**Solar-powered wooden car kit**

**Who it is for**
- Children from about eight, at home or in class, who build a small car themselves and see sunlight drive it.
- It must also run indoors, so it works from rechargeable cells too.

**Volume**
- 50,000 kits a year.

**What it does**
- Runs straight ahead on a hard, level floor. No steering or remote control.
- Runs from full sun alone, and from the cells alone at 0.5 to 1.2 m/s.
- Starts and stops with one finger.
- The sun tops up the cells while the car is off. The cells must not drain in the dark.

**Fits with**
- Two AA cells (IEC R6, up to 14.5 x 50.5 mm). The kit's are NiMH, 1.2 V and 2000 mAh, and bear 0.2 A of charge without a cut-off.
- Cells change without tools. Leave 35 mm of hand room above the cells and the start control.

**Size and mass**
- Within 130 mm long, 115 mm wide and 100 mm high.
- At most 160 g with cells.

**Loads**
- A child's hand leaning on the chassis: 50 N downwards, anywhere on it.
- Hitting a wall at full speed: 8 N on the solar panel, along the car.

**Building it**
- At a table, with wood glue and bare hands. An adult may help, and does any soldering.
- No measuring tools and no press. No push over 100 N.
- The builder must be able to get the drive running freely at the first try.

**Safety**
- No bare shaft ends on the outside of the car.
- Safe to leave in the sun with the kit's cells fitted.

The designer's answer:

## What the brief comes down to

The car weighs about 1.4 N. I take rolling drag as 5% of that, 0.07 N. On a 30 mm wheel this is 0.07 x 15 = 1.05 mN m at the axle. So little power is needed, and speed sets the drive.

The structure has two load cases: 50 N on the chassis, and 8 N at the panel. The second matters more if the panel stands high. Hand assembly without measuring decides the fits and how the gears are set.

## Where the panel goes, and what drives the axle

| Choice | Option | Result |
|---|---|---|
| Panel | Low, just over the cells | Holder and button both reach 39 mm above the floor, so the panel would cover them |
| | **On one mast** | Panel back at 87 mm; about 43 mm between the cells and the plate on the mast |
| Drive | Wheels on the motor shaft | 2800 rpm x 94 mm = 4.4 m/s, far too fast |
| | Belt | Steady tension adds friction in plain wooden bearings |
| | **One 5:1 spur stage** | 560 rpm, 0.88 m/s free |
| Frame | Full-length deck | Motor and gear both pass through deck level, so it needs a large cut-out |
| | **Two rails, short deck, cross bar** | Open rear bay for the drive |

The panel lies with its 100 mm side across the car, over wheels that span 85 mm. The wheelbase is 84 mm, so the car is 114 mm long.

## Enough torque, at a walking pace

The motor is a bought 300-size brushed type: 3 V, 3500 rpm, 0.5 mN m rated and 2.4 mN m stalled. With 80% mesh efficiency it must give 1.05 / (5 x 0.8) = 0.26 mN m, about half its rating.

At 2.4 V it stalls at 1.92 mN m, so this load costs 14% of its speed: 0.88 becomes 0.76 m/s. Fresh off charge, at 2.9 V, the car does about 0.94 m/s.

The current is about 22 + 0.26/2.4 x 328 = 58 mA. The panel gives 0.2 A in full sun.

## Setting a gear mesh without a ruler

Module 0.5 with 50 and 10 teeth gives 15.0 mm centres. The gear's tips reach 12.85 mm from the axle, which leaves only 2.15 mm above the floor. That suits the hard floor in the brief, not carpet.

The gear's teeth are thinned by 0.12 mm, which keeps the flanks free until 0.12 / (2 tan 20°) = 0.165 mm inside 15.0. The tips touch the rounded roots sooner, about 0.09 mm inside. A sawn notch for the motor bar could easily miss by that. Instead the bar slides on plain rails, and the builder holds the unfitted 2 mm front axle between motor can and rear axle as a gauge.

That gives 12.2 + 2 + 1 = 15.2 mm at most. The 0.2 mm play in the axle holes brings it down to 15.0 at least. At 15.2 the teeth still overlap by 0.8 mm. A 0.2 mm film, not foam, lies between can and bar, because foam would give under the cable tie and shift the mesh.

## Pushing wheels on by hand

A plain press fit would need closer moulded bores than this kit can count on. Each bore is 2.1 mm, which slips on and guides the shaft, with three narrow crush ribs on a 1.91 mm circle. I estimate 40 to 80 N to push each piece on, and over 20 mN m of grip, against 7.7 at stall on 2.4 V and 9.3 on freshly charged cells. Both are to be tested.

The wheels' bores are blind. The axle's end stops on the floor of the bore, which leaves 0.5 mm between each hub and its rail and covers the wire's end.

## The mast and its joint

The mast is an 8 mm beech dowel. At the deck's top face, 8 N x 65.25 mm = 522 N mm, over a section modulus of 50.3 mm³, gives 10 MPa. Beech breaks at roughly 100. A 5 mm dowel would bear this load, at 43 MPa, but could snap under a hand on the panel's edge.

The deck alone would make a weak joint. A mast would bear on about 3.7 mm of its depth. If the wood alone took the moment, a 5 mm mast would press on it with 6 x 537 / (5 x 3.7²) = 47 MPa, too much for plywood, and an 8 mm one still with 29. The plain joint would save a piece, but a 10 mm block is glued under the deck and the mast runs on down through it. The wood then bears only 6 x 577 / (8 x 13.7²) = 2.3 MPa. Both holes are only 0.05 mm over the dowel, so that the glue shares the load.

## Pieces and how they are made

| Piece | Count | Material | Process | What that asks |
|---|---|---|---|---|
| Rail | 2 | pine | sawn, drilled in a jig | 10 mm strip, eased hole mouths |
| Motor bar | 1 | pine | sawn | same strip |
| Deck | 1 | plywood, 4 mm | sawn, drilled | rectangle, one hole |
| Block | 1 | plywood, 10 mm | sawn, drilled | hole in line with the deck's |
| Mast | 1 | beech | sawn, tumbled | plain dowel |
| Disc | 1 | plywood, 3 mm | laser-cut | flat outline |
| Axle | 2 | C10C steel, nickel-plated | cut and pointed on a header | plain wire, no knurl |
| Wheel | 4 | PP | injection moulded | parts at the tread's crest |
| Gear | 1 | acetal | injection moulded | flat on one side |
| Pinion | 1 | PA6 | injection moulded | straight teeth |

At 50,000 cars, 200,000 wheels a year carry a mould easily. The wood stays as cut stock.

## Two sources on one pair of wires

Panel and cells lie in parallel. A Schottky diode under the panel stops the cells draining through it in the dark. The bought holder has a 0.75 A resettable fuse. Stall current is 0.35 A at most, within the latching switch's 1 A.

Both plus leads end on one switch lug; the other lug feeds the motor. The three minus leads meet in a shrink sleeve beside the mast. A cable tie below it takes pulls off this splice and the panel's joints.

## Order of building

1. Glue the mast into the disc. Glue the block under the deck and, before it sets, the mast through both, which lines up their holes. Disc and block lie flat on the table so that the mast stops flush. The deck would tip forward off its block, so a loose rail, also 10 mm thick, lies under its front edge until the glue has set.
2. Push the pinion on the motor, then tape and tie the motor to its bar.
3. Push the gear to the middle of the rear axle. It can't pass a rail, so it goes on first.
4. Add the rails, then the deck, then the rear wheels.
5. Gauge the mesh and glue the bar.
6. Fit the front axle and its wheels.
7. Solder the diode under the panel. Tape on holder, switch and panel; join the leads; fit the cells.

Cells lift out by hand. The glued frame doesn't come apart, so a worn gear is awkward to replace: a wheel must come off, and the axle is driven out and pushed through the new gear between the rails.

## Check against the brief

- **Size:** met, 114 x 100 x 90 mm.
- **Mass:** to be weighed. The budget was 135 g; with the 8 mm mast and its block the pieces add up to about 146 g, over the budget but under 160. The cells' added contacts come on top.
- **Speed on cells:** met by calculation, 0.76 to 0.94 m/s with the drag assumed above.
- **Straight running:** to be tested; it depends on how squarely the builder glues the rails.
- **Sun alone:** 58 mA needed, 200 mA available; to be tested outdoors.
- **Top-up and dark drain:** the diode blocks the drain. Charge is 0.2 A at most; how full the cells get is to be tested.
- **Cell change without tools, one-finger control:** met. The cells go in and out from the front, under the panel; one push on the latching button starts the car, the next stops it.
- **Hand room:** met above the button, with 48 mm for the 35 asked, and above the front cell, with over 43 mm. Above the rear cell, the 37 mm drawn up to the panel's red lead isn't assured, as the builder lays that lead by hand: it must be held up under the panel. Led straight to the mast, the holder's red lead would cross about 5 mm over the rear cell's end, so it runs round the holder's corner to the switch. The head of the mast's cable tie faces the rear, as it would otherwise reach over that cell.
- **AA cells:** met, the holder's cradles are 14.7 mm across for cells of up to 14.5. One 50.5 mm long leaves 54.2 - 0.3 - 50.5 = 3.4 mm for its spring, which closes to 3.0 or less.
- **50 N on the chassis:** the deck sees 50 x 45/4 = 563 N mm, about 5 MPa through the mast hole's line, and a rail 50 x 84/4 = 1050 N mm, about 6 MPa. Both are met by calculation, as plywood and pine break at 30 or more along the grain; the deck's face grain must run across the car. Centred over the front axle, the load bends the wire. The tread's middle stands up to 5.8 mm outside the rail's bearing, which gives 25 x 5.8 / 0.785 = 185 MPa. All on one side, it nears 370 MPa, close to yield: the wire's order must ask for a yield above that, in a harder steel if need be, and the axle is to be tested.
- **8 N at the panel:** mast met, at 10 MPa; deck joint met by calculation, at 2.3 MPa on the wood alone where plywood bears some 20, and to be tested with its block, the disc's joint and the panel's tape. It must not be left dry.
- **Push under 100 N:** estimated at 80 at most; to be tested.
- **Drive free at first try:** the gauge provides for it; to be tested with children.
- **No measuring tools, no press:** met for the fits that matter. The bore floors set the side play and the front axle sets the mesh; the deck's place along the rails can be judged by eye. An adult solders, shrinks the sleeve and trims the ties.
- **No bare shaft ends:** met, 2.5 mm of plastic covers each axle end.
- **Safe in the sun:** met on charge current for the kit's NiMH cells: when full, they and the diode hold the panel at about 2.9 + 0.3 = 3.2 V, past its 3 V point, so it gives less than the 0.2 A they bear. How hot they get is to be tested. Missed for primary cells: only the label and guide keep them out, and the panel would charge them too. These can leak or burst, so a diode at each cell must bar charge through the end contacts, and a side contact must let it past the diode only where the wrap is bared, as on the kit's cells alone. Other AA cells then run the car but take no charge.

One load on the mast lies outside the brief's: 50 N pressed down on the panel's front edge, 30 mm from the mast, would put 1500 / 12.3 = 122 MPa in a 5 mm mast and could break it. A snapped dowel is sharp under a child's hand, so the mast is 8 mm thick: 1500 / 50.3 = 30 MPa.

The cells' diodes and side contacts hold up release, and the model below doesn't have them yet. They need a holder made for them. Where its side contacts sit, how much of the wrap is bared on the kit's cells, and what the diodes cost other cells in speed must still be worked out.

design.py (build123d, millimetres) builds the pieces and their assembly, and ends with product, the parts list, where each made piece names the folder of its shop programs. Its other words: bodies: what moves as one, the first standing still; joins: how the copies of a body hold; joints: a tree, each at 0 in the pose drawn; flexible: thin and springy; stops: copies that meet at the end of a range; couples: gears, screws, belts and cables; rolls: how it runs on the floor; springs: their two ends; cables: drawn only; order: each copy with the way it comes from, and how far; show: about six seconds of the product at work; along: threaded on before the wire is fixed; bends: pressed aside as the other moves; in_place: wound, tied or threaded where it sits; yearly: how many are made in a year; spec: the ratings, loads, sizes and flows of such a product; drives: what moves each axis. Part 1 of 2:

FILE: design.py
"""Solar and battery wooden car, as built from its kit. The motor end (rear) is +x; the car runs toward -x."""

import math

from build123d import *


# Running gear
WHEELBASE = 84
WHEEL_D = 30
AXLE_Z = WHEEL_D / 2
AXLE_D = 2
AXLE_L = 80
AXLE_CHAMFER = 0.3
BORE_PLAY = 0.1  # each moulded bore slips on and leads its shaft in square
RIBS, RIB_W = 3, 0.4  # narrow crush ribs in it do the gripping
PRESS = 0.09  # the circle inside the ribs is this much under the shaft, which covers the scatter of a moulding
WHEEL_RIB_L, GEAR_RIB_L, PINION_RIB_L = 5, 3, 4  # 40 to 80 N push each piece on; it holds over 20 N mm, against the drive's peak of 8
SIDE_PLAY = 0.5  # between each hub and its rail
LEAD_IN = 0.3  # at the mouths of bores

# Wooden frame
FRAME_W = 65  # over the rails; also the width of the deck and the length of the motor bar
STRIP = 10  # square pine strip for the rails and the motor bar
STRIP_R = 1
RAIL_L = 100
RAIL_HOLE_D = 2.2  # behind its eased mouth
RAIL_HOLE_DROP = 4  # below the face that carries the deck
RAIL_TOP = AXLE_Z + RAIL_HOLE_DROP
RAIL_Y = (FRAME_W - STRIP) / 2
DECK_L = 48
DECK_T = 4
DECK_X = -25
DECK_TOP = RAIL_TOP + DECK_T
BLOCK_L, BLOCK_W, BLOCK_T = 16, 30, 10  # under the deck, flush with its rear edge
MAST_D = 8  # bears a hand on the panel's edge
MAST_L = 77
MAST_HOLE_D = 8.05  # in the deck and its block: a thin glue line over their whole depth, with a fillet of glue on top
DISC_HOLE_D = 8.1
MAST_OFFSET = 16  # behind the middle of the deck
MAST_X = DECK_X + MAST_OFFSET
MAST_TOP = RAIL_TOP - BLOCK_T + MAST_L
DISC_D = 30
DISC_T = 3

# Wheel: one moulding, a treaded drum with a raised, spoked face
DRAFT = 1
DRUM_W = 8
DRUM_BORE = 26
CROWN = 0.7  # the tread falls by this toward each shoulder
SHOULDER_R = 0.8
WEB_T = 2
ROOT_R = 0.5  # where hubs and the drum meet a web
HUB_D = 5
HUB_OUT = 0.5  # beyond the drum, so that only the hub meets the rail
SPOKES = 6
SPOKE_W = 2.5
WINDOW_IN, WINDOW_OUT = 5, 10  # radii
WINDOW_R = 0.9
TREAD_COUNT = 78
TREAD_ROWS = [(0.3, 0.22, 0), (2.5, 0.7, 0.5)]  # start from the middle, floor below the crest, stagger in pitches
TREAD_NOTCH = (0.3, 0.6)  # width at its start and at the shoulder
SIDEWALL_RISE = 0.3  # from the outer shoulder to the rim of the face
SIPE_IN, SIPE_W, SIPE_DEPTH, SIPE_SLANT = 12.8, 0.45, 0.3, 20  # the tread runs on over the sidewall, to this radius
FACE_D = 24
FACE_Z = 9  # from the drum's inner edge
FACE_R = 0.2
CAP_D, CAP_GROOVE_D, CAP_GROOVE_DEPTH = 3.2, 4.2, 0.3
LUG_HOLE_D, LUG_HOLE_R, LUG_HOLE_DEPTH = 1, 3.8, 0.6
WHEEL_Y = FRAME_W / 2 + SIDE_PLAY + HUB_OUT  # inner edge of the drum
WHEEL_TURNS = {(-1, -1): 40, (-1, 1): 15, (1, -1): 7, (1, 1): 45}

# Spur stage
MODULE = 0.5
PRESSURE_ANGLE = 20
GEAR_TEETH = 50
PINION_TEETH = 10
SHIFT = 0.3  # the pinion's teeth are shifted out and the gear's in
BACKLASH = 0.12  # taken off the gear's teeth
GEAR_T = 2
GEAR_HUB_D, GEAR_HUB_H = 5, 3
GEAR_Y = 0  # its flat face stands in the middle of the axle
PINION_L = 7  # reaches 1.7 or more past each face of the gear, for the axle's side play and the builder's eye
RATIO = GEAR_TEETH / PINION_TEETH

# Motor, size 300
MOTOR_D = 24.4
MOTOR_L = 12.3
CAN_T = 0.6
CAN_R = 0.9
BOSS_D, BOSS_H = 6.2, 1.5
BLEND_R = 0.5  # at the roots of the boss and the rear cup
BUSH_D, BUSH_L, BUSH_MOUTH_D = 5.2, 1.8, 2.8
SHAFT_D, SHAFT_OUT = 2, 10.5
SHAFT_PLAY = 0.04
FRONT_HOLES, FRONT_HOLE_D, FRONT_HOLE_R, ODD_HOLE_R = 6, 1.5, 8.2, 9
NOTCH_W, NOTCH_H = 5.4, 2.4  # lets the leads out at the rear rim
CRIMPS, CRIMP_W, CRIMP_H = 4, 2.4, 0.4
COVER_T = 0.5
CUP_D, CUP_H, CUP_FLOOR = 6.2, 1.8, 0.8
COVER_TURN = -12  # of its holes, from the notch
COVER_HOLE_D, COVER_HOLE_R = 1.3, 6.5
COVER_SLOT, COVER_SLOT_R = (2.6, 0.8), 4.4
DENT, DENT_R, DENT_TURN, DENT_DEPTH = (6.4, 3.6), 7.8, -80, 0.25
DIMPLE_D, DIMPLE_SPREAD = 1.6, 43
MAGNET_BORE, MAGNET_L = 19, 6
CORE_Z = -5  # middle of the magnet and the rotor
CORE_D, CORE_L, CORE_HUB_D = 18.2, 3.5, 5.4
POLES, POLE_W, SHOE_T, SLOT_W = 3, 3.6, 1.5, 2
COIL_IN, COIL_OUT, COIL_T = 2.6, 6.4, 2.2  # 380 turns of 0.12 enamelled wire on each pole, joined in delta at the segments
COMMUTATOR_D, COMMUTATOR_L, SEGMENT_T, SEGMENT_GAP = 3.2, 2.6, 0.25, 0.3
CARRIER_T = 0.6
BRUSH_T, BRUSH_W, BRUSH_TIP, BRUSH_LIFT, BRUSH_PRELOAD = 0.15, 1.2, 1.5, 0.3, 0.1
BRUSH_END = 10.8  # from the axis: the terminals stop short of the steel can
POST_X, POST_L = 8.4, 2.6  # the block that holds both brushes
WASHER_D, WASHER_T, END_PLAY = 3.6, 0.3, 0.1
CAN_BORE = MOTOR_D - 2 * CAN_T
COMMUTATOR_HUB_D = COMMUTATOR_D - 2 * SEGMENT_T
CARRIER_Z = COVER_T - MOTOR_L
BRUSH_Z = CARRIER_Z + CARRIER_T + BRUSH_W / 2 + BRUSH_LIFT
BRUSH_Y = (COMMUTATOR_D + BRUSH_T) / 2 - BRUSH_PRELOAD
REAR_BUSH_Z = CUP_FLOOR - MOTOR_L - CUP_H
COMMUTATOR_Z = REAR_BUSH_Z + BUSH_L + END_PLAY + WASHER_T
MOTOR_Z = RAIL_TOP + STRIP / 2  # level with the middle of its bar, where the tie draws it
# The front axle, not yet fitted, is the gauge for the mesh: it is held across the gap between the can and the rear axle, and the bar is slid up to it and glued.
# That sets the widest centres, 15.2 (contact ratio 1.1); weight and traction move the axle through its play to 15.0 (1.4, backlash 0.12)
GAUGE_D = AXLE_D
CENTRES = MOTOR_D / 2 + GAUGE_D + AXLE_D / 2 - (RAIL_HOLE_D - AXLE_D) / 2  # with the axle in the middle of its holes
MESH_ANGLE = 180 - math.degrees(math.asin((MOTOR_Z - AXLE_Z) / CENTRES))
MOTOR_X = WHEELBASE / 2 + CENTRES * math.cos(math.radians(MESH_ANGLE))
MOTOR_Y = -5.2  # front face of the can
MOTOR_TURN = -15  # the notch points this far below the level
PINION_Y = MOTOR_Y + SHAFT_OUT - PINION_L  # it lies on the bench while the shaft is pushed in, and so ends flush

# Double-sided tape
TAPE_T = 1  # foam
PAD = 20  # square, under the holder and the panel
SMALL_PAD = (8, 12)  # on the motor bar
FILM_T = 0.2  # between the can and the bar: a film, which does not give under the tie
HOLDER_PAD_Y = 15
BAR_TO_MOTOR = MOTOR_D / 2 + FILM_T + STRIP / 2
BAR_X = MOTOR_X - BAR_TO_MOTOR

# Solar panel
PANEL_L, PANEL_W, PANEL_T = 100, 60, 2.5
BOARD_T = 1
RESIN_EDGE = 3  # the resin rounds off over this width
WAFERS, WAFER_L, WAFER_W, WAFER_T, WAFER_GAP = 6, 15, 54, 0.3, 0.8
RIBBON_W = 1.6
RIBBON_T, RIBBON_LAP = 0.1, 5
WAFER_Z = PANEL_T - WAFER_T
SOLDER_PAD, SOLDER_PAD_X, TRACK_W = 4, 20, 2
PANEL_Z = MAST_TOP + TAPE_T
MASK_T = 0.05  # solder mask covers the tracks and leaves the pads bare
DIODE_W, DIODE_L, DIODE_H = 2.6, 4.3, 2.1  # DO-214AC
DIODE_SPAN, DIODE_FOOT, DIODE_LIFT = 5.2, (1.5, 1.2), 0.2  # over its two feet, each foot, and the gap under its body
LAND_GAP, LAND_L = 2.2, 6  # the diode bridges this gap from the plus pad to a land of its own, which takes the red lead
DIODE_Y = (SOLDER_PAD + LAND_GAP) / 2  # on the side away from the plus track
LAND_Y = DIODE_Y + (LAND_GAP + LAND_L) / 2

# Cell holder, for two IEC R6 (AA) cells
CELL_D, CELL_L, CELL_R, CELL_PIP_D, CELL_PIP_H = 14.3, 50.3, 0.5, 5.1, 1.2
CELL_PITCH = 15.5
HOLDER_L, HOLDER_W, HOLDER_H = 58, 32, 15
HOLDER_END_T, HOLDER_FLOOR, HOLDER_CORNER_R = 1.5, 1.2, 4
HOLDER_SIDE_H, HOLDER_RIB_H = 7, 5
CRADLE_D = 14.7  # takes the largest R6 cell, 14.5
CELL_Z = HOLDER_FLOOR + CELL_D / 2
FINGER_L, FINGER_Y, FINGER_H = 16, 16, 11.5
FINGER_SLOPE = 65  # of their ends
HOLDER_HOLE_D = 3  # for screws, which this kit leaves out
SLIT_W, SLIT_H, SLIT_EYE = 1, 6, (3, 1.6)  # in the far wall, between the cells, wider at its top
EYELET_D, EYELET_BORE, EYELET_FLANGE_D, EYELET_T = 2.6, 1.8, 4.4, 0.5
PETALS, PETAL_W, PETAL_D = 5, 1.7, 6
PETAL_SEAT_D, PETAL_SEAT = 6.6, 0.4  # the round recess that the petals lie in
TAG_T, TAG_D, TAG_W = 0.3, 7.4, 1.8
FUSE_W, FUSE_T = 2, 0.6  # a strap between the plus tag and the red lead
LINK_W, LINK_DROP = 0.6, 2.5
OUTLET_D, OUTLET_X, OUTLET_Z = 1.6, 2.2, 2.8
SPRING_WIRE, SPRING_BASE_D, SPRING_TIP_D, SPRING_TURNS = 0.6, 6.4, 3.4, 4
SPRING_PRELOAD = 0.3  # drawn this far into the cell's base
HOLDER_IN = HOLDER_L / 2 - HOLDER_END_T
CELL_TIP = HOLDER_IN - TAG_T - EYELET_T
HOLDER_X = -32
HOLDER_Z = DECK_TOP + TAPE_T

# Latching push switch, KAN-28
SWITCH_L, SWITCH_W, SWITCH_H, SWITCH_R = 18, 12, 5.6, 1
SWITCH_GROOVE, SWITCH_GROOVE_X = 1, 5
TONGUE_W, TONGUE_SINK = 8, 0.3  # the cover reaches down to each lug, a little behind the end face
COLLAR_D, COLLAR_H = 8.4, 0.7
BUTTON_D, BUTTON_H, BUTTON_R, BUTTON_TRAVEL = 5.4, 2.6, 0.5, 2
LUG_T, LUG_W, LUG_Z, LUG_STEP, LUG_EYE_D, LUG_HOLE, LUG_EYE_X = 0.3, 2.2, 2.8, 0.8, 3.8, 1.8, 3.6
LUG_SLOT = 0.8  # the eye is longer than wide by this
LUG_ROOT, LUG_REACH = 3, 6.8  # inside the body: to its step, and to its tip under the contact cup
SWITCH_WALL, SWITCH_PLAY = 1, 0.2
FLANGE_D, FLANGE_T = 6.6, 0.6  # of the button and the ratchet
RATCHET_D, SPLINES, SPLINE_W, SPLINE_H = 4.2, 4, 1.2, 0.7
CONTACT_D, CONTACT_T = 3.2, 0.3
RETURN_D, RETURN_WIRE = 2.4, 0.3
BUTTON_ROOF = SWITCH_H - SWITCH_WALL
BUTTON_TOP = SWITCH_H + COLLAR_H + BUTTON_H
RATCHET_Z, RATCHET_TOP = BUTTON_ROOF - 2 * FLANGE_T, BUTTON_TOP - SWITCH_WALL
CONTACT_Z, CONTACT_TOP = RATCHET_Z - CONTACT_T, RATCHET_TOP - FLANGE_T
SWITCH_FLOOR = CONTACT_Z - BUTTON_TRAVEL - LUG_T
RETURN_L = CONTACT_TOP - CONTACT_T - SWITCH_FLOOR
SWITCH_Y = 20
SWITCH_Z = RAIL_TOP + STRIP + TAPE_T

# Leads, splice and ties
LEAD_D, MOTOR_LEAD_D = 1.2, 0.9
TIE_W, TIE_T = 2.5, 1
TIE_HEAD, TIE_HEAD_H = 4.6, 3.8
MOTOR_TIE_Y, MOTOR_TIE_TURN, MOTOR_TIE_TAIL = -10, 26, 7.5
MAST_TIE_Z, MAST_TIE_TAIL = 57.5, 4
BUNDLE = {"panel minus down": 265, "holder minus": 338, "motor minus": 355, "panel minus up": 372, "panel plus": 450}  # degrees round the mast, whose front stays free
SLEEVE_D, SLEEVE_T, SLEEVE_L, SLEEVE_Z, SLEEVE_TURN = 3.3, 0.25, 13, 64, 355
SPLICE_H = 9  # above the sleeve's mouth, the bare ends of the black leads are twisted together

BASE = (Align.CENTER, Align.CENTER, Align.MIN)
TOP = (Align.CENTER, Align.CENTER, Align.MAX)


def polar(radius, angle):
    return Vector(radius, 0).rotate(Axis.Z, angle)


def lean(height):
    """How far a drafted wall leans over this height."""
    return height * math.tan(math.radians(DRAFT))


def tooth_outline(teeth, shift, backlash=0):
    """Involute teeth with rounded roots, one of them on +x."""
    pressure = math.radians(PRESSURE_ANGLE)
    pitch = MODULE * teeth / 2
    base, tip, root = pitch * math.cos(pressure), pitch + MODULE * (1 + shift), pitch - MODULE * (1.25 - shift)
    thick = MODULE * (math.pi / 2 + 2 * shift * math.tan(pressure)) - backlash

    def half_angle(radius):
        roll = math.acos(min(base / radius, 1))
        return math.degrees(thick / 2 / pitch + math.tan(pressure) - pressure - math.tan(roll) + roll)

    floor = root + MODULE / 4  # the mating tips reach no deeper
    start = max(base, floor)
    radii = [start + (tip - start) * k / 4 for k in range(5)]
    step, foot = 360 / teeth, half_angle(start)
    with BuildSketch() as outline:
        with BuildLine():
            for at in (k * step for k in range(teeth)):
                for side in (-1, 1):
                    Spline([polar(r, at + side * half_angle(r)) for r in radii])
                    if floor < base:
                        Line(polar(floor, at + side * foot), polar(base, at + side * foot))
                ThreePointArc(polar(tip, at - half_angle(tip)), polar(tip, at), polar(tip, at + half_angle(tip)))
                ThreePointArc(polar(floor, at + foot), polar(root, at + step / 2), polar(floor, at + step - foot))
        make_face()
    return outline.sketch


def window_outline():
    """The six windows between the spokes, the first on +x."""
    half = 180 / SPOKES
    apex = Vector(SPOKE_W / 2 / math.sin(math.radians(half)), 0)
    with BuildSketch() as window:
        Polygon(apex, apex + polar(WINDOW_OUT, -half), apex + polar(WINDOW_OUT, half), align=None)
        Circle(WINDOW_OUT, mode=Mode.INTERSECT)
        Rectangle(2 * WINDOW_IN, 2 * WINDOW_OUT, mode=Mode.SUBTRACT)
        fillet(window.vertices(), WINDOW_R)
    with BuildSketch() as windows:
        with PolarLocations(0, SPOKES):
            add(window.sketch)
    return windows.sketch


def strap_outline(rounds):
    """A tie drawn tight round the circles (centre, radius), which are listed anticlockwise."""
    normals = []
    for (a, ra), (b, rb) in zip(rounds, rounds[1:] + rounds[:1]):
        normals.append(math.degrees(math.atan2((b - a).Y, (b - a).X) - math.acos((ra - rb) / (b - a).length)))
    with BuildSketch() as strap:
        for grow, mode in ((TIE_T, Mode.ADD), (0, Mode.SUBTRACT)):
            with BuildLine():
                for k, (centre, radius) in enumerate(rounds):
                    after, after_radius = rounds[(k + 1) % len(rounds)]
                    CenterArc(centre, radius + grow, normals[k - 1], (normals[k] - normals[k - 1]) % 360)
                    Line(centre + polar(radius + grow, normals[k]), after + polar(after_radius + grow, normals[k]))
            make_face(mode=mode)
    return strap.sketch


# Wooden pieces


def make_rail():
    with BuildPart() as rail:
        with BuildSketch(Plane.YZ):
            RectangleRounded(STRIP, STRIP, STRIP_R)
        extrude(amount=RAIL_L / 2, both=True)
        with Locations(Plane.XZ.offset(STRIP / 2), Plane((0, STRIP / 2, 0), (-1, 0, 0), (0, 1, 0))):
            with Locations(*[(side * WHEELBASE / 2, STRIP / 2 - RAIL_HOLE_DROP) for side in (-1, 1)]):
                CounterSinkHole(RAIL_HOLE_D / 2, RAIL_HOLE_D / 2 + LEAD_IN, STRIP, 90)
    return rail.part


def make_motor_bar():
    with BuildPart() as bar:
        with BuildSketch(Plane.XZ):
            RectangleRounded(STRIP, STRIP, STRIP_R)
        extrude(amount=FRAME_W / 2, both=True)
    return bar.part


def make_deck():
    with BuildPart() as deck:
        Box(DECK_L, FRAME_W, DECK_T, align=BASE)
        with Locations((MAST_OFFSET, 0, DECK_T)):
            Hole(MAST_HOLE_D / 2)
    return deck.part


def make_block():
    with BuildPart() as block:
        Box(BLOCK_L, BLOCK_W, BLOCK_T, align=BASE)
        with Locations((0, 0, BLOCK_T)):
            Hole(MAST_HOLE_D / 2)
    return block.part


def make_mast():
    with BuildPart() as mast:
        Cylinder(MAST_D / 2, MAST_L, align=BASE)
        fillet(mast.edges().filter_by(GeomType.CIRCLE), LEAD_IN)  # leads into the deck and the disc
    return mast.part


def make_disc():
    with BuildPart() as disc:
        with BuildSketch():
            Circle(DISC_D / 2)
            Circle(DISC_HOLE_D / 2, mode=Mode.SUBTRACT)
        extrude(amount=DISC_T)
    return disc.part


# Axles, wheels and gears


def make_axle():
    with BuildPart() as axle:
        Cylinder(AXLE_D / 2, AXLE_L)
        chamfer(axle.edges().filter_by(GeomType.CIRCLE), AXLE_CHAMFER)
    return axle.part


def push_fit_bore(shaft_d, depth, rib_l):
    """From its mouth on z = 0: a lead-in, a plain length, and ramps up to the ribs, which run to its far end."""
    slip, grip = (shaft_d + BORE_PLAY) / 2, (shaft_d - PRESS) / 2
    with BuildPart() as bore:
        with BuildSketch():
            Circle(slip)
            with PolarLocations(slip, RIBS):
                Rectangle(slip, RIB_W, mode=Mode.SUBTRACT)
        extrude(amount=depth)
        with BuildSketch(Plane.XZ):
            Polygon((0, 0), (slip + LEAD_IN, 0), (slip, LEAD_IN), (slip, depth - rib_l - LEAD_IN), (grip, depth - rib_l), (grip, depth), (0, depth), align=None)
        revolve(axis=Axis.Z)
    return bore.part


def tread_notches(start, depth):
    """One notch on each side of the tread's crest; its floor and flanks open toward the shoulder."""
    middle, (narrow, wide) = DRUM_W / 2, TREAD_NOTCH
    with BuildPart() as notches:
        with BuildSketch(Plane((WHEEL_D / 2 - depth, 0, middle), (0, 1, 0), (1, 0, lean(1)))):
            Polygon((0, start), (narrow, start), (wide, middle), (-lean(middle), middle), align=None)
        extrude(amount=1, dir=(1, 0, 0))
        mirror(about=Plane.XY.offset(middle))
    return notches.part


def make_wheel():
    crest, middle, web, sidewall = WHEEL_D / 2, DRUM_W / 2, FACE_Z - WEB_T, DRUM_W + SIDEWALL_RISE
    hub, rim = HUB_D / 2, FACE_D / 2
    bore = push_fit_bore(AXLE_D, AXLE_L / 2 - WHEEL_Y + HUB_OUT, WHEEL_RIB_L)  # its floor stops the axle
    rows = [(tread_notches(start, depth), stagger) for start, depth, stagger in TREAD_ROWS]
    with BuildPart() as wheel:
        with BuildSketch(Plane.XZ) as section:
            with BuildLine():
                ThreePointArc((crest - CROWN, 0), (crest, middle), (crest - CROWN, DRUM_W))
                Polyline((crest - CROWN, DRUM_W), (rim + lean(FACE_Z - sidewall), sidewall), (rim, FACE_Z), (0, FACE_Z), (0, -HUB_OUT),
                         (hub - lean(web), -HUB_OUT), (hub, web), (DRUM_BORE / 2 - lean(web), web), (DRUM_BORE / 2, 0), (crest - CROWN, 0))
            make_face()
            fillet(section.vertices().group_by(Axis.X)[-1], SHOULDER_R)
            fillet(section.vertices().filter_by(lambda corner: math.isclose(corner.Y, web)), ROOT_R)
            fillet(section.vertices().filter_by(lambda corner: corner.Y > DRUM_W and hub < corner.X < SIPE_IN), FACE_R)
        revolve(axis=Axis.Z)
        with Locations((0, 0, -HUB_OUT)):
            add(bore, mode=Mode.SUBTRACT)
        extrude(window_outline().moved(Pos(0, 0, web)), WEB_T, dir=(0, 0, 1), mode=Mode.SUBTRACT)
        with Locations((0, 0, FACE_Z)):
            with PolarLocations(LUG_HOLE_R, SPOKES):
                Hole(LUG_HOLE_D / 2, LUG_HOLE_DEPTH)
        with BuildSketch(Plane.XY.offset(FACE_Z)):
            Circle(CAP_GROOVE_D / 2)
            Circle(CAP_D / 2, mode=Mode.SUBTRACT)
        extrude(amount=-CAP_GROOVE_DEPTH, mode=Mode.SUBTRACT)
        # The tread's notches open toward the shoulders, so that both mould halves draw straight off
        for notches, stagger in rows:
            with PolarLocations(0, TREAD_COUNT, stagger * 360 / TREAD_COUNT):
                add(notches, mode=Mode.SUBTRACT)
        with BuildSketch(Plane.XY.offset(DRUM_W - SIPE_DEPTH)):
            with PolarLocations(SIPE_IN, TREAD_COUNT):
                Rectangle(crest - SIPE_IN, SIPE_W, SIPE_SLANT, align=(Align.MIN, Align.CENTER))
        extrude(amount=FACE_Z - DRUM_W, mode=Mode.SUBTRACT)
    return wheel.part


def make_gear():
    bore = push_fit_bore(AXLE_D, GEAR_T + GEAR_HUB_H, GEAR_RIB_L)
    with BuildPart() as gear:
        extrude(tooth_outline(GEAR_TEETH, -SHIFT, BACKLASH), GEAR_T, dir=(0, 0, 1))
        with Locations((0, 0, GEAR_T)):
            Cone(GEAR_HUB_D / 2, GEAR_HUB_D / 2 - lean(GEAR_HUB_H), GEAR_HUB_H, align=BASE)
        fillet(gear.faces().filter_by(GeomType.CONE)[0].edges().sort_by(Axis.Z)[0], ROOT_R)
        with Locations(Location((0, 0, GEAR_T + GEAR_HUB_H), (180, 0, 0))):
            add(bore, mode=Mode.SUBTRACT)
    return gear.part


def make_pinion():
    bore = push_fit_bore(SHAFT_D, PINION_L, PINION_RIB_L)
    with BuildPart() as pinion:
        extrude(tooth_outline(PINION_TEETH, SHIFT), PINION_L, dir=(0, 0, 1))
        add(bore, mode=Mode.SUBTRACT)
    return pinion.part


# Bought motor: the can's front lies on z = 0, the shaft points to +z and the leads leave toward +x


def make_motor_can():
    with BuildPart() as can:
        Cylinder(MOTOR_D / 2, MOTOR_L, align=TOP)
        fillet(can.edges().sort_by(Axis.Z)[-1], CAN_R)
        Cylinder(BOSS_D / 2, BOSS_H, align=BASE)
        fillet(can.edges().filter_by(GeomType.CIRCLE).group_by(Axis.Z)[-2].sort_by(SortBy.RADIUS)[0], BLEND_R)
        with Locations((0, 0, -CAN_T)):
            Cylinder(CAN_BORE / 2, MOTOR_L, align=TOP, mode=Mode.SUBTRACT)
        Hole(BUSH_D / 2)
        with PolarLocations(FRONT_HOLE_R, FRONT_HOLES):
            Hole(FRONT_HOLE_D / 2)
        with Locations(polar(ODD_HOLE_R, -90)):
            Hole(FRONT_HOLE_D / 2)
        with Locations((MOTOR_D / 2, 0, -MOTOR_L)):
            Box(4 * CAN_T, NOTCH_W, NOTCH_H, align=BASE, mode=Mode.SUBTRACT)
        with Locations((0, 0, -MOTOR_L)):
            with PolarLocations(MOTOR_D / 2, CRIMPS, 180 / CRIMPS):
                Box(4 * CAN_T, CRIMP_W, CRIMP_H, align=BASE, mode=Mode.SUBTRACT)
    return can.part


def make_motor_cover():
    with BuildPart() as cover:
        Cylinder(CAN_BORE / 2, COVER_T, align=BASE)
        Cylinder(CUP_D / 2, CUP_H, align=TOP)
        fillet(cover.edges().filter_by(GeomType.CIRCLE).group_by(Axis.Z)[1].sort_by(SortBy.RADIUS)[0], BLEND_R)
        fillet(cover.edges().sort_by(Axis.Z)[0], 2 * COVER_T)
        with Locations((0, 0, COVER_T)):
            Cylinder(BUSH_D / 2, COVER_T + CUP_H - CUP_FLOOR, align=TOP, mode=Mode.SUBTRACT)
        with BuildSketch():
            with PolarLocations(COVER_HOLE_R, 2, COVER_TURN):
                Circle(COVER_HOLE_D / 2)
            with PolarLocations(COVER_SLOT_R, 2, COVER_TURN + 90):
                SlotOverall(*COVER_SLOT, rotation=90)
        extrude(amount=COVER_T, mode=Mode.SUBTRACT)
        with BuildSketch():
            with PolarLocations(DENT_R, 1, DENT_TURN):
                RectangleRounded(*DENT, DENT[1] / 3, rotation=90)
            with Locations(*[polar(FRONT_HOLE_R, DENT_TURN + side * DIMPLE_SPREAD) for side in (-1, 1)]):
                Circle(DIMPLE_D / 2)
        extrude(amount=DENT_DEPTH, mode=Mode.SUBTRACT)
    return cover.part


def make_motor_bush():
    with BuildPart() as bush:
        Cylinder(BUSH_D / 2, BUSH_L, align=BASE)
        with Locations((0, 0, BUSH_L)):
            CounterSinkHole((SHAFT_D + SHAFT_PLAY) / 2, BUSH_MOUTH_D / 2, counter_sink_angle=120)
    return bush.part


def make_motor_magnet():
    with BuildPart() as magnet:
        Cylinder(CAN_BORE / 2, MAGNET_L)
        Hole(MAGNET_BORE / 2)
    return magnet.part


def make_brush_carrier():
    with BuildPart() as carrier:
        Cylinder(CAN_BORE / 2, CARRIER_T, align=BASE)
        Hole(BUSH_D / 2)
        with Locations((POST_X, 0, CARRIER_T)):
            Box(POST_L, NOTCH_W, BRUSH_Z - CARRIER_Z - CARRIER_T + BRUSH_W / 2, align=BASE)
        with Locations(*[(POST_X, side * BRUSH_Y, BRUSH_Z - CARRIER_Z) for side in (-1, 1)]):
            Box(POST_L, BRUSH_T, BRUSH_W, mode=Mode.SUBTRACT)
    return carrier.part


def make_motor_brush():
    """A leaf that lies on the commutator; its outer end is the terminal for a lead."""
    with BuildPart() as brush:
        with Locations((-BRUSH_TIP, 0, 0)):
            Box(BRUSH_TIP + BRUSH_END, BRUSH_T, BRUSH_W, align=(Align.MIN, Align.CENTER, Align.CENTER))
    return brush.part


def make_motor_shaft():
    with BuildPart() as shaft:
        with Locations((0, 0, SHAFT_OUT)):
            Cylinder(SHAFT_D / 2, SHAFT_OUT - REAR_BUSH_Z - END_PLAY, align=TOP)
        chamfer(shaft.edges().filter_by(GeomType.CIRCLE), AXLE_CHAMFER)
    return shaft.part


def make_rotor_core():
    with BuildPart() as core:
        with BuildSketch():
            Circle(CORE_D / 2)
            Circle(CORE_D / 2 - SHOE_T, mode=Mode.SUBTRACT)
            with PolarLocations(CORE_D / 2, POLES, 180 / POLES):
                Rectangle(4 * SHOE_T, SLOT_W, mode=Mode.SUBTRACT)
            with PolarLocations(0, POLES):
                Rectangle((CORE_D - SHOE_T) / 2, POLE_W, align=(Align.MIN, Align.CENTER))
            Circle(CORE_HUB_D / 2)
            Circle(SHAFT_D / 2, mode=Mode.SUBTRACT)
        extrude(amount=CORE_L / 2, both=True)
    return core.part


def make_rotor_coil():
    with BuildPart() as coil:
        with BuildSketch(Plane.YZ.offset(COIL_IN)):
            RectangleRounded(POLE_W + 2 * COIL_T, CORE_L + 2 * COIL_T, COIL_T)
            Rectangle(POLE_W, CORE_L, mode=Mode.SUBTRACT)
        extrude(amount=COIL_OUT - COIL_IN)
    return coil.part


def make_commutator():
    """Three separate copper segments."""
    with BuildPart() as commutator:
        Cylinder(COMMUTATOR_D / 2, COMMUTATOR_L, align=BASE)
        Hole(COMMUTATOR_HUB_D / 2)
        with PolarLocations(COMMUTATOR_D / 2, POLES):
            Box(4 * SEGMENT_T, SEGMENT_GAP, COMMUTATOR_L, align=BASE, mode=Mode.SUBTRACT)
    return commutator.part


def make_commutator_hub():
    """Carries the segments, and insulates them from each other and from the shaft."""
    with BuildPart() as hub:
        Cylinder(COMMUTATOR_HUB_D / 2, COMMUTATOR_L, align=BASE)
        Hole(SHAFT_D / 2)
    return hub.part


def make_thrust_washer():
    with BuildPart() as washer:
        Cylinder(WASHER_D / 2, WASHER_T, align=BASE)
        Hole(SHAFT_D / 2)
    return washer.part


# Bought solar panel: its back lies on z = 0 and its length runs along y

WAFER_PITCH = WAFER_L + WAFER_GAP
WAFER_ENDS = WAFERS * WAFER_PITCH / 2


def make_panel_wafers():
    with BuildPart() as wafers:
        with BuildSketch(Plane.XY.offset(WAFER_Z)):
            with GridLocations(0, WAFER_PITCH, 1, WAFERS):
                Rectangle(WAFER_W, WAFER_L)
        extrude(amount=WAFER_T)
    return wafers.part


def make_panel_ribbons():
    """Each ribbon runs over one wafer and under the next; both ends of the string pass through the board to its pads, plus toward -x."""
    with BuildPart() as ribbons:
        with BuildSketch(Plane.YZ):
            with GridLocations(WAFER_PITCH, 0, WAFERS, 1):
                with Locations((WAFER_GAP / 2, PANEL_T)):
                    Rectangle(WAFER_L - WAFER_GAP / 2, RIBBON_T, align=(Align.CENTER, Align.MIN))
                with Locations((WAFER_L / 2 + WAFER_GAP / 4, WAFER_Z - RIBBON_T)):
                    Rectangle(2 * RIBBON_T, WAFER_T + 2 * RIBBON_T, align=(Align.CENTER, Align.MIN))
                with Locations((-WAFER_L / 2 - WAFER_GAP * 3 / 4, WAFER_Z)):
                    Rectangle(RIBBON_LAP, RIBBON_T, align=(Align.MIN, Align.MAX))
            with Locations(*[(y - WAFER_GAP / 4, MASK_T) for y in (-WAFER_ENDS, WAFER_ENDS)]):
                Rectangle(2 * RIBBON_T, WAFER_Z - MASK_T, align=(Align.CENTER, Align.MIN))
        extrude(amount=RIBBON_W / 2, both=True)
        with BuildSketch(Plane.XY.offset(MASK_T)):
            with PolarLocations(0, 2):
                with Locations((-RIBBON_W / 2, WAFER_ENDS)):
                    Rectangle(SOLDER_PAD_X + (RIBBON_W + TRACK_W) / 2, TRACK_W, align=(Align.MIN, Align.CENTER))
                with Locations((SOLDER_PAD_X, 0)):
                    Rectangle(TRACK_W, WAFER_ENDS, align=(Align.CENTER, Align.MIN))
        extrude(amount=RIBBON_T)
        with BuildSketch():
            with PolarLocations(SOLDER_PAD_X, 2):
                Rectangle(SOLDER_PAD, SOLDER_PAD)
            with Locations((-SOLDER_PAD_X, LAND_Y)):  # the cathode's land, which no track reaches
                Rectangle(SOLDER_PAD, LAND_L)
        extrude(amount=MASK_T + RIBBON_T)
    return ribbons.part


def make_panel_board():
    ribbons = make_panel_ribbons()
    with BuildPart() as board:
        Box(PANEL_W, PANEL_L, BOARD_T, align=BASE)
        add(ribbons, mode=Mode.SUBTRACT)
    return board.part


def make_panel_resin():
    inlays = make_panel_wafers(), make_panel_ribbons()
    with BuildPart() as resin:
        for plane, across, along, mode in ((Plane.XZ, PANEL_W, PANEL_L, Mode.ADD), (Plane.YZ, PANEL_L, PANEL_W, Mode.INTERSECT)):
            with BuildSketch(plane):
                with BuildLine():
                    for side in (-1, 1):
                        TangentArc((side * (across / 2 - RESIN_EDGE), PANEL_T), (side * across / 2, BOARD_T), tangent=(side, 0))
                    Line((RESIN_EDGE - across / 2, PANEL_T), (across / 2 - RESIN_EDGE, PANEL_T))
                    Line((-across / 2, BOARD_T), (across / 2, BOARD_T))
                make_face()
            extrude(amount=along / 2, both=True, mode=mode)
        for inlay in inlays:
            add(inlay, mode=Mode.SUBTRACT)
    return resin.part


def make_diode():
    """Hangs under z = 0 on its two feet, the anode toward -y."""
    with BuildPart() as diode:
        with Locations((0, 0, -DIODE_LIFT)):
            Box(DIODE_W, DIODE_L, DIODE_H - DIODE_LIFT, align=TOP)
        with GridLocations(0, DIODE_SPAN - DIODE_FOOT[1], 1, 2):
            Box(*DIODE_FOOT, DIODE_H / 2, align=TOP)
    return diode.part


# Bought cell holder: its underside lies on z = 0, the cells lie along y and the leads leave toward -y


def make_holder_tray():
    cells = [(side * CELL_PITCH / 2, CELL_Z) for side in (-1, 1)]
    cradles = [(x, HOLDER_FLOOR + CRADLE_D / 2) for x, _ in cells]
    with BuildPart() as tray:
        with BuildSketch(Plane.XZ):  # floor, low sides and middle rib
            Rectangle(HOLDER_W, HOLDER_SIDE_H, align=(Align.CENTER, Align.MIN))
            with Locations(*cradles):
                Circle(CRADLE_D / 2, mode=Mode.SUBTRACT)
            with Locations((0, HOLDER_RIB_H)):
                Rectangle(CELL_PITCH, HOLDER_H, align=(Align.CENTER, Align.MIN), mode=Mode.SUBTRACT)
        extrude(amount=HOLDER_IN, both=True)
        with BuildSketch(Plane.XZ.offset(HOLDER_IN), Plane.XZ.offset(-HOLDER_L / 2)) as end:
            Rectangle(HOLDER_W, HOLDER_H, align=(Align.CENTER, Align.MIN))
            fillet(end.vertices().group_by(Axis.Y)[-1], HOLDER_CORNER_R)
            with Locations(*cells):
                Circle(EYELET_D / 2, mode=Mode.SUBTRACT)
        extrude(amount=HOLDER_END_T)
        with BuildSketch(Plane.XZ.offset(FINGER_Y), Plane.XZ.offset(-FINGER_Y)):  # fingers that curve over the cells
            with Locations(*cradles):
                Circle(HOLDER_W / 2 - CELL_PITCH / 2)
            with Locations((0, HOLDER_FLOOR + CRADLE_D / 2)):
                Rectangle(HOLDER_W, CRADLE_D, align=(Align.CENTER, Align.MAX))
            with Locations(*cradles):
                Circle(CRADLE_D / 2, mode=Mode.SUBTRACT)
            with Locations((0, HOLDER_SIDE_H)):
                Rectangle(HOLDER_W, FINGER_H - HOLDER_SIDE_H, align=(Align.CENTER, Align.MIN), mode=Mode.INTERSECT)
            Rectangle(CELL_PITCH, 2 * HOLDER_H, mode=Mode.SUBTRACT)
        extrude(amount=FINGER_L / 2, both=True)
        with BuildSketch(Plane.YZ):  # their sloping ends
            with Locations((-FINGER_Y, HOLDER_SIDE_H), (FINGER_Y, HOLDER_SIDE_H)):
                Rectangle(FINGER_L, FINGER_H - HOLDER_SIDE_H, align=(Align.CENTER, Align.MIN))
                Trapezoid(FINGER_L, FINGER_H - HOLDER_SIDE_H, FINGER_SLOPE, align=(Align.CENTER, Align.MIN), mode=Mode.SUBTRACT)
        extrude(amount=HOLDER_W / 2, both=True, mode=Mode.SUBTRACT)
        with BuildSketch(Plane.XZ.offset(HOLDER_L / 2)):  # the leads' notches, open to the underside
            with GridLocations(2 * OUTLET_X, 0, 2, 1):
                SlotCenterToCenter(2 * OUTLET_Z, OUTLET_D, rotation=90)
        extrude(amount=-HOLDER_END_T, mode=Mode.SUBTRACT)
        with BuildSketch(Plane.XZ.offset(HOLDER_L / 2), Plane.XZ.offset(-HOLDER_L / 2)):
            with Locations(*cells):
                Circle(PETAL_SEAT_D / 2)
        extrude(amount=PETAL_SEAT, both=True, mode=Mode.SUBTRACT)
        with BuildSketch(Plane.XZ.offset(-HOLDER_L / 2)):
            with Locations((0, CELL_Z)):
                Rectangle(SLIT_W, SLIT_H)
            with Locations((0, CELL_Z + SLIT_H / 3)):
                SlotOverall(*SLIT_EYE, rotation=90)
        extrude(amount=HOLDER_END_T, mode=Mode.SUBTRACT)
        for side in (-1, 1):
            with BuildSketch(Plane.XZ.offset(side * HOLDER_IN)):  # the rib stops short of the tags and the link
                with Locations((0, HOLDER_FLOOR)):
                    Rectangle(CELL_PITCH, HOLDER_H, align=(Align.CENTER, Align.MIN))
            extrude(amount=-side * 2 * HOLDER_END_T, mode=Mode.SUBTRACT)
        with Locations(*[(side * CELL_PITCH / 2, 0, 0) for side in (-1, 1)]):
            Hole(HOLDER_HOLE_D / 2)
    return tray.part


def make_holder_eyelet():
    """The end wall's inner face lies on z = 0; the tube is split into petals on the outer face."""
    with BuildPart() as eyelet:
        with Locations((0, 0, TAG_T)):
            Cylinder(EYELET_FLANGE_D / 2, EYELET_T, align=BASE)
            Cylinder(EYELET_D / 2, TAG_T + HOLDER_END_T - PETAL_SEAT, align=TOP)
        with BuildSketch(Plane.XY.offset(PETAL_SEAT - HOLDER_END_T)):
            with PolarLocations((PETAL_D + EYELET_BORE) / 4, PETALS):
                SlotOverall((PETAL_D - EYELET_BORE) / 2, PETAL_W)
            Circle(EYELET_D / 2 + EYELET_T)
        extrude(amount=-EYELET_T)
        Hole(EYELET_BORE / 2)
    return eyelet.part


TAG_REACH = Vector(CELL_PITCH / 2 - OUTLET_X, OUTLET_Z - CELL_Z)  # from an eyelet to the outlet of its lead


def make_holder_tag():
    with BuildPart() as tag:
        with BuildSketch():
            Circle(TAG_D / 2)
            with Locations((TAG_REACH.length / 2, 0)):
                SlotCenterToCenter(TAG_REACH.length, TAG_W)
            Circle(EYELET_D / 2, mode=Mode.SUBTRACT)
        extrude(amount=TAG_T)
    return tag.part


def make_holder_fuse():
    """Hangs on the end wall from the plus tag, which is level with the cells' axes, down over the red lead's outlet."""
    with BuildPart() as fuse:
        with Locations((0, -TAG_W / 2, 0)):
            Box(FUSE_W, CELL_Z - TAG_W / 2 - OUTLET_Z + OUTLET_D / 2, FUSE_T, align=(Align.CENTER, Align.MAX, Align.MIN))
    return fuse.part


def make_holder_link():
    """Joins the two cells in series."""
    reach = Vector(CELL_PITCH / 2, LINK_DROP)
    with BuildPart() as link:
        with BuildSketch():
            for side, eye in ((-1, TAG_D), (1, EYELET_FLANGE_D)):
                SlotCenterPoint((side * reach.X / 2, -reach.Y / 2), (side * reach.X, 0), LINK_W)
                with Locations((side * reach.X, 0)):
                    Circle(eye / 2)
                    Circle(EYELET_D / 2, mode=Mode.SUBTRACT)
        extrude(amount=TAG_T)
    return link.part


def make_holder_spring():
    """Conical, as fitted behind a cell; its free length is 6.5, so it presses with about 7 N."""
    height = HOLDER_IN + CELL_TIP - CELL_L - TAG_T - SPRING_WIRE + SPRING_PRELOAD
    taper = math.degrees(math.atan((SPRING_BASE_D - SPRING_TIP_D) / 2 / height))
    coil, halves = Helix(height / SPRING_TURNS, height, SPRING_BASE_D / 2, (0, 0, TAG_T + SPRING_WIRE / 2), cone_angle=-taper), 2 * SPRING_TURNS
    with BuildPart() as spring:
        with BuildSketch(Plane(coil @ 0, z_dir=coil % 0)):
            Circle(SPRING_WIRE / 2)
        sweep(path=Wire([coil.trim(k / halves, (k + 1) / halves) for k in range(halves)]), is_frenet=True)
    return spring.part


def make_cell():
    with BuildPart() as cell:
        Cylinder(CELL_D / 2, CELL_L - CELL_PIP_H, align=BASE)
        fillet(cell.edges().filter_by(GeomType.CIRCLE), CELL_R)
        Cylinder(CELL_PIP_D / 2, CELL_L, align=BASE)
    return cell.part


# Bought switch: its base lies on z = 0 and its lugs point along x


def make_switch_lug():
    """Starts under the contact cup, leaves the body's end face on x = 0, steps down and ends in an eye."""
    under = [(-LUG_REACH, SWITCH_FLOOR), (-LUG_ROOT, SWITCH_FLOOR), (-LUG_ROOT, LUG_Z), (LUG_STEP, LUG_Z), (LUG_STEP, 0), (LUG_EYE_X, 0)]
    over = [(x + shift * LUG_T, z + LUG_T) for (x, z), shift in zip(under, (0, -1, -1, 1, 1, 0))]
    with BuildPart() as lug:
        with BuildSketch(Plane.XZ) as side:
            Polygon(*under, *reversed(over), align=None)
            fillet(side.vertices().filter_by_position(Axis.X, LUG_STEP, LUG_STEP + LUG_T), LUG_T)
        extrude(amount=LUG_W / 2, both=True)
        for across_d, mode in ((LUG_EYE_D, Mode.ADD), (LUG_HOLE, Mode.SUBTRACT)):
            with BuildSketch():
                with Locations((LUG_EYE_X, 0)):
                    SlotCenterToCenter(LUG_SLOT, across_d)
            extrude(amount=LUG_T, mode=mode)
    return lug.part


def make_switch_body():
    lug = make_switch_lug()
    with BuildPart() as body:
        with BuildSketch():
            RectangleRounded(SWITCH_L, SWITCH_W, SWITCH_R)
            with GridLocations(2 * SWITCH_GROOVE_X, SWITCH_W, 2, 2):
                Rectangle(SWITCH_GROOVE, SWITCH_GROOVE, mode=Mode.SUBTRACT)
        extrude(amount=SWITCH_H)
        with Locations(*[(side * SWITCH_L / 2, 0, LUG_Z) for side in (-1, 1)]):
            Box(2 * TONGUE_SINK, TONGUE_W, SWITCH_H - LUG_Z, align=BASE, mode=Mode.SUBTRACT)
        with Locations((0, 0, SWITCH_H)):
            Cylinder(COLLAR_D / 2, COLLAR_H, align=BASE)
        with Locations((0, 0, BUTTON_ROOF)):
            Cylinder((BUTTON_D + SWITCH_PLAY) / 2, SWITCH_H, align=BASE, mode=Mode.SUBTRACT)
        with BuildSketch(Plane.XY.offset(SWITCH_FLOOR)):
            Circle((FLANGE_D + SWITCH_PLAY) / 2)
            with PolarLocations(FLANGE_D / 2, SPLINES, 180 / SPLINES):
                Rectangle(2 * SPLINE_H + SWITCH_PLAY, SPLINE_W + SWITCH_PLAY)
        extrude(amount=BUTTON_ROOF - SWITCH_FLOOR, mode=Mode.SUBTRACT)
        with PolarLocations(SWITCH_L / 2, 2):
            add(lug, mode=Mode.SUBTRACT)
    return body.part


def make_switch_button():
    with BuildPart() as button:
        with Locations((0, 0, BUTTON_ROOF)):
            Cylinder(FLANGE_D / 2, FLANGE_T, align=TOP)
            Cylinder(BUTTON_D / 2, BUTTON_TOP - BUTTON_ROOF, align=BASE)
        fillet(button.edges().sort_by(Axis.Z)[-1], BUTTON_R)
        Cylinder((RATCHET_D + SWITCH_PLAY) / 2, RATCHET_TOP, align=BASE, mode=Mode.SUBTRACT)
    return button.part


def make_switch_ratchet():
    with BuildPart() as ratchet:
        with BuildSketch(Plane.XY.offset(RATCHET_Z)):
            Circle(FLANGE_D / 2)
            with PolarLocations(FLANGE_D / 2, SPLINES, 180 / SPLINES):
                Rectangle(2 * SPLINE_H, SPLINE_W)
        extrude(amount=FLANGE_T)
        with Locations((0, 0, RATCHET_Z)):
            Cylinder(RATCHET_D / 2, RATCHET_TOP - RATCHET_Z, align=BASE)
        Cylinder((CONTACT_D + SWITCH_PLAY) / 2, CONTACT_TOP, align=BASE, mode=Mode.SUBTRACT)
    return ratchet.part


def make_switch_contact():
    """A cup whose flange bridges both lugs when the button is down."""
    with BuildPart() as cup:
        with Locations((0, 0, CONTACT_Z)):
            Cylinder(FLANGE_D / 2, CONTACT_T, align=BASE)
            Cylinder(CONTACT_D / 2, CONTACT_TOP - CONTACT_Z, align=BASE)
        Cylinder(CONTACT_D / 2 - CONTACT_T, CONTACT_TOP - CONTACT_T, align=BASE, mode=Mode.SUBTRACT)
    return cup.part


def make_switch_spring():
    """As fitted under the cup; its free length is 8."""
    with BuildPart() as spring:
        Cylinder(RETURN_D / 2, RETURN_L, align=BASE)
        Hole(RETURN_D / 2 - RETURN_WIRE)
    return spring.part


# Bought tape, ties and sleeve, drawn as fitted


def make_tape_pad():
    with BuildPart() as pad:
        Box(PAD, PAD, TAPE_T, align=BASE)
    return pad.part


def make_switch_pad():
    with BuildPart() as pad:
        Box(*SMALL_PAD, TAPE_T, align=BASE)
    return pad.part


def make_motor_pad():
    with BuildPart() as pad:
        Box(*SMALL_PAD, FILM_T, align=BASE)
    return pad.part


def cable_tie(rounds, reach, turn, tail):
    """The strap round the circles; its head stands on it at reach and turn, with the trimmed tail beyond."""
    with BuildPart() as tie:
        extrude(strap_outline(rounds), TIE_W / 2, both=True)
        with BuildSketch(Plane(polar(reach + TIE_T / 2, turn), (0, 0, 1), polar(1, turn))):
            RectangleRounded(TIE_HEAD, TIE_HEAD, TIE_T)
        extrude(amount=TIE_HEAD_H)
        with BuildSketch(Plane(polar(reach + TIE_T / 2 + TIE_HEAD_H, turn), (0, 0, 1), polar(1, turn))):
            Rectangle(TIE_W, TIE_T)
        extrude(amount=tail)
    return tie.part


def make_motor_tie():
    corner = STRIP / 2 - STRIP_R
    rounds = [(Vector(0, 0), MOTOR_D / 2), *[(Vector(-BAR_TO_MOTOR - corner, side * corner), STRIP_R) for side in (1, -1)]]
    return cable_tie(rounds, MOTOR_D / 2, MOTOR_TIE_TURN, MOTOR_TIE_TAIL)


def make_mast_tie():
    """Presses the leads against the mast, which relieves their joints; the motor's thinner lead lies under the strap between two others."""
    leads = [(polar((MAST_D + LEAD_D) / 2, turn), LEAD_D / 2) for name, turn in BUNDLE.items() if name != "motor minus"]
    return cable_tie([(Vector(0, 0), MAST_D / 2), *leads], MAST_D / 2 + LEAD_D, BUNDLE["panel minus up"], MAST_TIE_TAIL)


def make_sleeve():
    with BuildPart() as sleeve:
        Cylinder(SLEEVE_D / 2, SLEEVE_L, align=BASE)
        Hole(SLEEVE_D / 2 - SLEEVE_T)
    return sleeve.part


def across(x, y, z, turn=0, side=1):
    """A place whose z points across the car toward side, and whose x is turned up from +x by turn."""
    way = polar(1, turn)
    return Location(Plane((x, y, z), (way.X, 0, way.Y), (0, side, 0)))


WHEELS = [across(x * WHEELBASE / 2, side * WHEEL_Y, AXLE_Z, turn, side) for (x, side), turn in WHEEL_TURNS.items()]
MOTOR = across(MOTOR_X, MOTOR_Y, MOTOR_Z, MOTOR_TURN)
PANEL = Location((MAST_X, 0, PANEL_Z))
HOLDER = Location((HOLDER_X, 0, HOLDER_Z))
SWITCH = Location((BAR_X, SWITCH_Y, SWITCH_Z), (0, 0, 90))
SLEEVE = Vector(MAST_X, 0, SLEEVE_Z) + polar((MAST_D + SLEEVE_D) / 2, SLEEVE_TURN)
SPLICE = SLEEVE + Vector(0, 0, SPLICE_H)
CATHODE = Vector(MAST_X - SOLDER_PAD_X, LAND_Y + LAND_L / 4, PANEL_Z)  # the free end of its land
TAG_TURN = math.degrees(math.atan2(TAG_REACH.Y, TAG_REACH.X))


def contact(x, end, turn=0):
    """On the inner face of the holder's near (-1) or far (1) end wall, in line with the front (-1) or rear (1) cell."""
    return HOLDER * across(x * CELL_PITCH / 2, end * HOLDER_IN, CELL_Z, turn, -end)


def lead(d, colour, start, leaving, points, end, arriving):
    """A lead from one terminal through the points to another; at each point it follows the arc through its neighbours."""
    line = [Vector(p) for p in (start, *points, end)]
    ways = [Vector(leaving), *[(b - a) / (b - a).length ** 2 + (c - b) / (c - b).length ** 2 for a, b, c in zip(line, line[1:], line[2:])], Vector(arriving)]
    return {"d": d, "finish": f"{colour} plastic", "through": [["chassis", list(p), list(w.normalized())] for p, w in zip(line, ways)]}


def tied(name, way, d=LEAD_D):
    """Where a lead passes the mast tie, going up (1) or down (-1)."""
    return [Vector(MAST_X, 0, MAST_TIE_Z + way * z) + polar((MAST_D + d) / 2, BUNDLE[name]) for z in (-TIE_W, 0, TIE_W)]


def sleeved(turn):
    """Where a lead runs up inside the sleeve, beside the other two."""
    return [SLEEVE + Vector(0, 0, z) + polar(LEAD_D * 0.6, SLEEVE_TURN + turn) for z in (0.5, SPLICE_H / 2)]


def outlet(side, y):
    return Vector(HOLDER_X + side * OUTLET_X, y, HOLDER_Z + OUTLET_Z)


def brush_end(side):
    return (MOTOR * Location((BRUSH_END, side * BRUSH_Y, BRUSH_Z))).position


def lug_eye(side, x=0):
    return Vector(BAR_X + x, SWITCH_Y + side * (SWITCH_L / 2 + LUG_EYE_X + (LUG_SLOT + LUG_HOLE) / 2), SWITCH_Z + LUG_T + LEAD_D / 2)

UP, DOWN, OUT = (0, 0, 1), (0, 0, -1), (0, -1, 0)
NOTCH_WAY = MOTOR.x_axis.direction
MOTOR_UNIT = "brushed DC solar motor RF-300, 24.4 x 12.3, shaft 2 x 10.5, 3 V, 3500 rpm, ferrite Y30 magnet, with leads"
PANEL_UNIT = "small solar panel 3 V 0.6 W, 100 x 60 x 2.5, epoxy, with a land for a diode and leads"
HOLDER_UNIT = "battery holder 2 x AA, 58 x 32 x 15, leads, with resettable fuse 0.75 A"
SWITCH_UNIT = "latching push switch KAN-28, 30 V 1 A"
TIE_UNIT = "cable tie 2.5 x 100, nylon, 80 N"
STATOR = ["Motor can-1", "Motor cover-1", "Motor bush-1", "Motor bush-2", "Motor magnet-1", "Brush carrier-1", "Motor brush-1", "Motor brush-2"]
ROTOR = ["Motor shaft-1", "Rotor core-1", "Rotor coil-1", "Rotor coil-2", "Rotor coil-3", "Commutator-1", "Commutator hub-1", "Thrust washer-1", "Thrust washer-2"]
PLUNGER = ["Switch button-1", "Switch ratchet-1", "Switch contact-1"]
HOLDER_PARTS = ["Holder tray-1", *[f"Holder eyelet-{k}" for k in (1, 2, 3, 4)], "Holder tag-1", "Holder tag-2", "Holder fuse-1", "Holder link-1", "Holder spring-1", "Holder spring-2"]
MOTOR_RATED, MOTOR_STALL, MOTOR_RPM, MESH_EFFICIENCY = 0.0005, 0.0024, 3500, 0.8  # N m and rpm at 3 V
MOTOR_VOLTS, CELL_VOLTS = 3, 2.4
ON_CELLS = CELL_VOLTS / MOTOR_VOLTS  # the share of the motor's stall torque and speed that the cells give

if __name__ == "__main__":
    rail, axle, wheel = make_rail(), make_axle(), make_wheel()
    bush, brush, coil, washer = make_motor_bush(), make_motor_brush(), make_rotor_coil(), make_thrust_washer()
    eyelet, tag, spring, cell = make_holder_eyelet(), make_holder_tag(), make_holder_spring(), make_cell()
    lug, tape_pad = make_switch_lug(), make_tape_pad()
    assembly = Compound(children=[
        *[Location((0, side * RAIL_Y, RAIL_TOP - STRIP / 2)) * rail for side in (-1, 1)],  # Rail
        Location((DECK_X, 0, RAIL_TOP)) * make_deck(),  # Deck-1
        Location((MAST_X, 0, RAIL_TOP - BLOCK_T)) * make_block(),  # Block-1
        Location((BAR_X, 0, MOTOR_Z)) * make_motor_bar(),  # Motor bar-1
        Location((MAST_X, 0, RAIL_TOP - BLOCK_T)) * make_mast(),  # Mast-1
        Location((MAST_X, 0, MAST_TOP - DISC_T)) * make_disc(),  # Disc-1
        *[across(x * WHEELBASE / 2, 0, AXLE_Z) * axle for x in (-1, 1)],  # Axle
        *[place * wheel for place in WHEELS],  # Wheel
        across(WHEELBASE / 2, GEAR_Y, AXLE_Z, MESH_ANGLE) * make_gear(),  # Gear-1
        across(MOTOR_X, PINION_Y, MOTOR_Z, MESH_ANGLE + 180 / PINION_TEETH) * make_pinion(),  # Pinion-1
        MOTOR * make_motor_can(),  # Motor can-1
        MOTOR * Location((0, 0, -MOTOR_L)) * make_motor_cover(),  # Motor cover-1
        *[MOTOR * Location((0, 0, z)) * bush for z in (BOSS_H - BUSH_L, REAR_BUSH_Z)],  # Motor bush
        MOTOR * Location((0, 0, CORE_Z)) * make_motor_magnet(),  # Motor magnet-1
        MOTOR * Location((0, 0, CARRIER_Z)) * make_brush_carrier(),  # Brush carrier-1
        *[MOTOR * Location((0, side * BRUSH_Y, BRUSH_Z)) * brush for side in (-1, 1)],  # Motor brush
        MOTOR * make_motor_shaft(),  # Motor shaft-1
        MOTOR * Location((0, 0, CORE_Z)) * make_rotor_core(),  # Rotor core-1
        *[MOTOR * Location((0, 0, CORE_Z), (0, 0, k * 360 / POLES)) * coil for k in range(POLES)],  # Rotor coil
        MOTOR * Location((0, 0, COMMUTATOR_Z)) * make_commutator(),  # Commutator-1
        MOTOR * Location((0, 0, COMMUTATOR_Z)) * make_commutator_hub(),  # Commutator hub-1
        *[MOTOR * Location((0, 0, z)) * washer for z in (BOSS_H - BUSH_L - END_PLAY - WASHER_T, REAR_BUSH_Z + BUSH_L + END_PLAY)],  # Thrust washer
        PANEL * make_panel_board(),  # Panel board-1
        PANEL * make_panel_wafers(),  # Panel wafers-1
        PANEL * make_panel_ribbons(),  # Panel ribbons-1
        PANEL * make_panel_resin(),  # Panel resin-1
        PANEL * Location((-SOLDER_PAD_X, DIODE_Y, 0)) * make_diode(),  # Diode-1
        HOLDER * make_holder_tray(),  # Holder tray-1
        *[contact(x, end) * eyelet for end in (-1, 1) for x in (-1, 1)],  # Holder eyelet
        *[contact(x, -1, turn) * tag for x, turn in ((-1, 0), (1, 180 - TAG_TURN))],  # Holder tag
        HOLDER * across(-OUTLET_X, -HOLDER_IN, CELL_Z, 180) * make_holder_fuse(),  # Holder fuse-1
        contact(0, 1) * make_holder_link(),  # Holder link-1
        *[contact(x, -x) * spring for x in (-1, 1)],  # Holder spring
        *[HOLDER * across(x * CELL_PITCH / 2, x * (CELL_TIP - CELL_L), CELL_Z, 0, x) * cell for x in (-1, 1)],  # Cell
        SWITCH * make_switch_body(),  # Switch body-1
        SWITCH * make_switch_button(),  # Switch button-1
        SWITCH * make_switch_ratchet(),  # Switch ratchet-1
        SWITCH * make_switch_contact(),  # Switch contact-1
        SWITCH * Location((0, 0, SWITCH_FLOOR)) * make_switch_spring(),  # Switch spring-1
        *[SWITCH * Location(polar(SWITCH_L / 2, turn), (0, 0, turn)) * lug for turn in (180, 0)],  # Switch lug
        *[Location(at) * tape_pad for at in ((HOLDER_X, -HOLDER_PAD_Y, DECK_TOP), (HOLDER_X, HOLDER_PAD_Y, DECK_TOP), (MAST_X, 0, MAST_TOP))],  # Tape pad
        Location((BAR_X, SWITCH_Y, RAIL_TOP + STRIP)) * make_switch_pad(),  # Switch pad-1
        Location((BAR_X + STRIP / 2, MOTOR_Y - MOTOR_L / 2, MOTOR_Z), (0, 90, 0)) * make_motor_pad(),  # Motor pad-1
        across(MOTOR_X, MOTOR_TIE_Y, MOTOR_Z, 0, -1) * make_motor_tie(),  # Motor tie-1
        Location((MAST_X, 0, MAST_TIE_Z)) * make_mast_tie(),  # Mast tie-1
        Location(SLEEVE) * make_sleeve(),  # Sleeve-1
    ])

product = {
    "name": "Solar and battery wooden car",
    "yearly": 50000,
    "pieces": {
        "Rail": {"folder": "rail", "material": "pine", "finish": "pine"},
        "Deck": {"folder": "deck", "material": "plywood", "finish": "plywood"},
        "Block": {"folder": "block", "material": "plywood", "finish": "plywood"},
        "Motor bar": {"folder": "motor_bar", "material": "pine", "finish": "pine"},
        "Mast": {"folder": "mast", "material": "beech", "finish": "beech"},
        "Disc": {"folder": "disc", "material": "plywood", "finish": "plywood"},
        "Axle": {"folder": "axle", "material": "cold-heading steel C10C", "finish": "nickel"},
        "Wheel": {"folder": "wheel", "material": "PP", "finish": "black plastic"},
        "Gear": {"folder": "gear", "material": "acetal (POM)", "finish": "#f5781e plastic"},
        "Pinion": {"folder": "pinion", "material": "PA6", "finish": "white plastic"},
        "Motor can": {"bought": MOTOR_UNIT, "material": "steel", "finish": "zinc steel", "grams": 6.2},
        "Motor cover": {"bought": MOTOR_UNIT, "material": "steel", "finish": "zinc steel", "grams": 1.8},
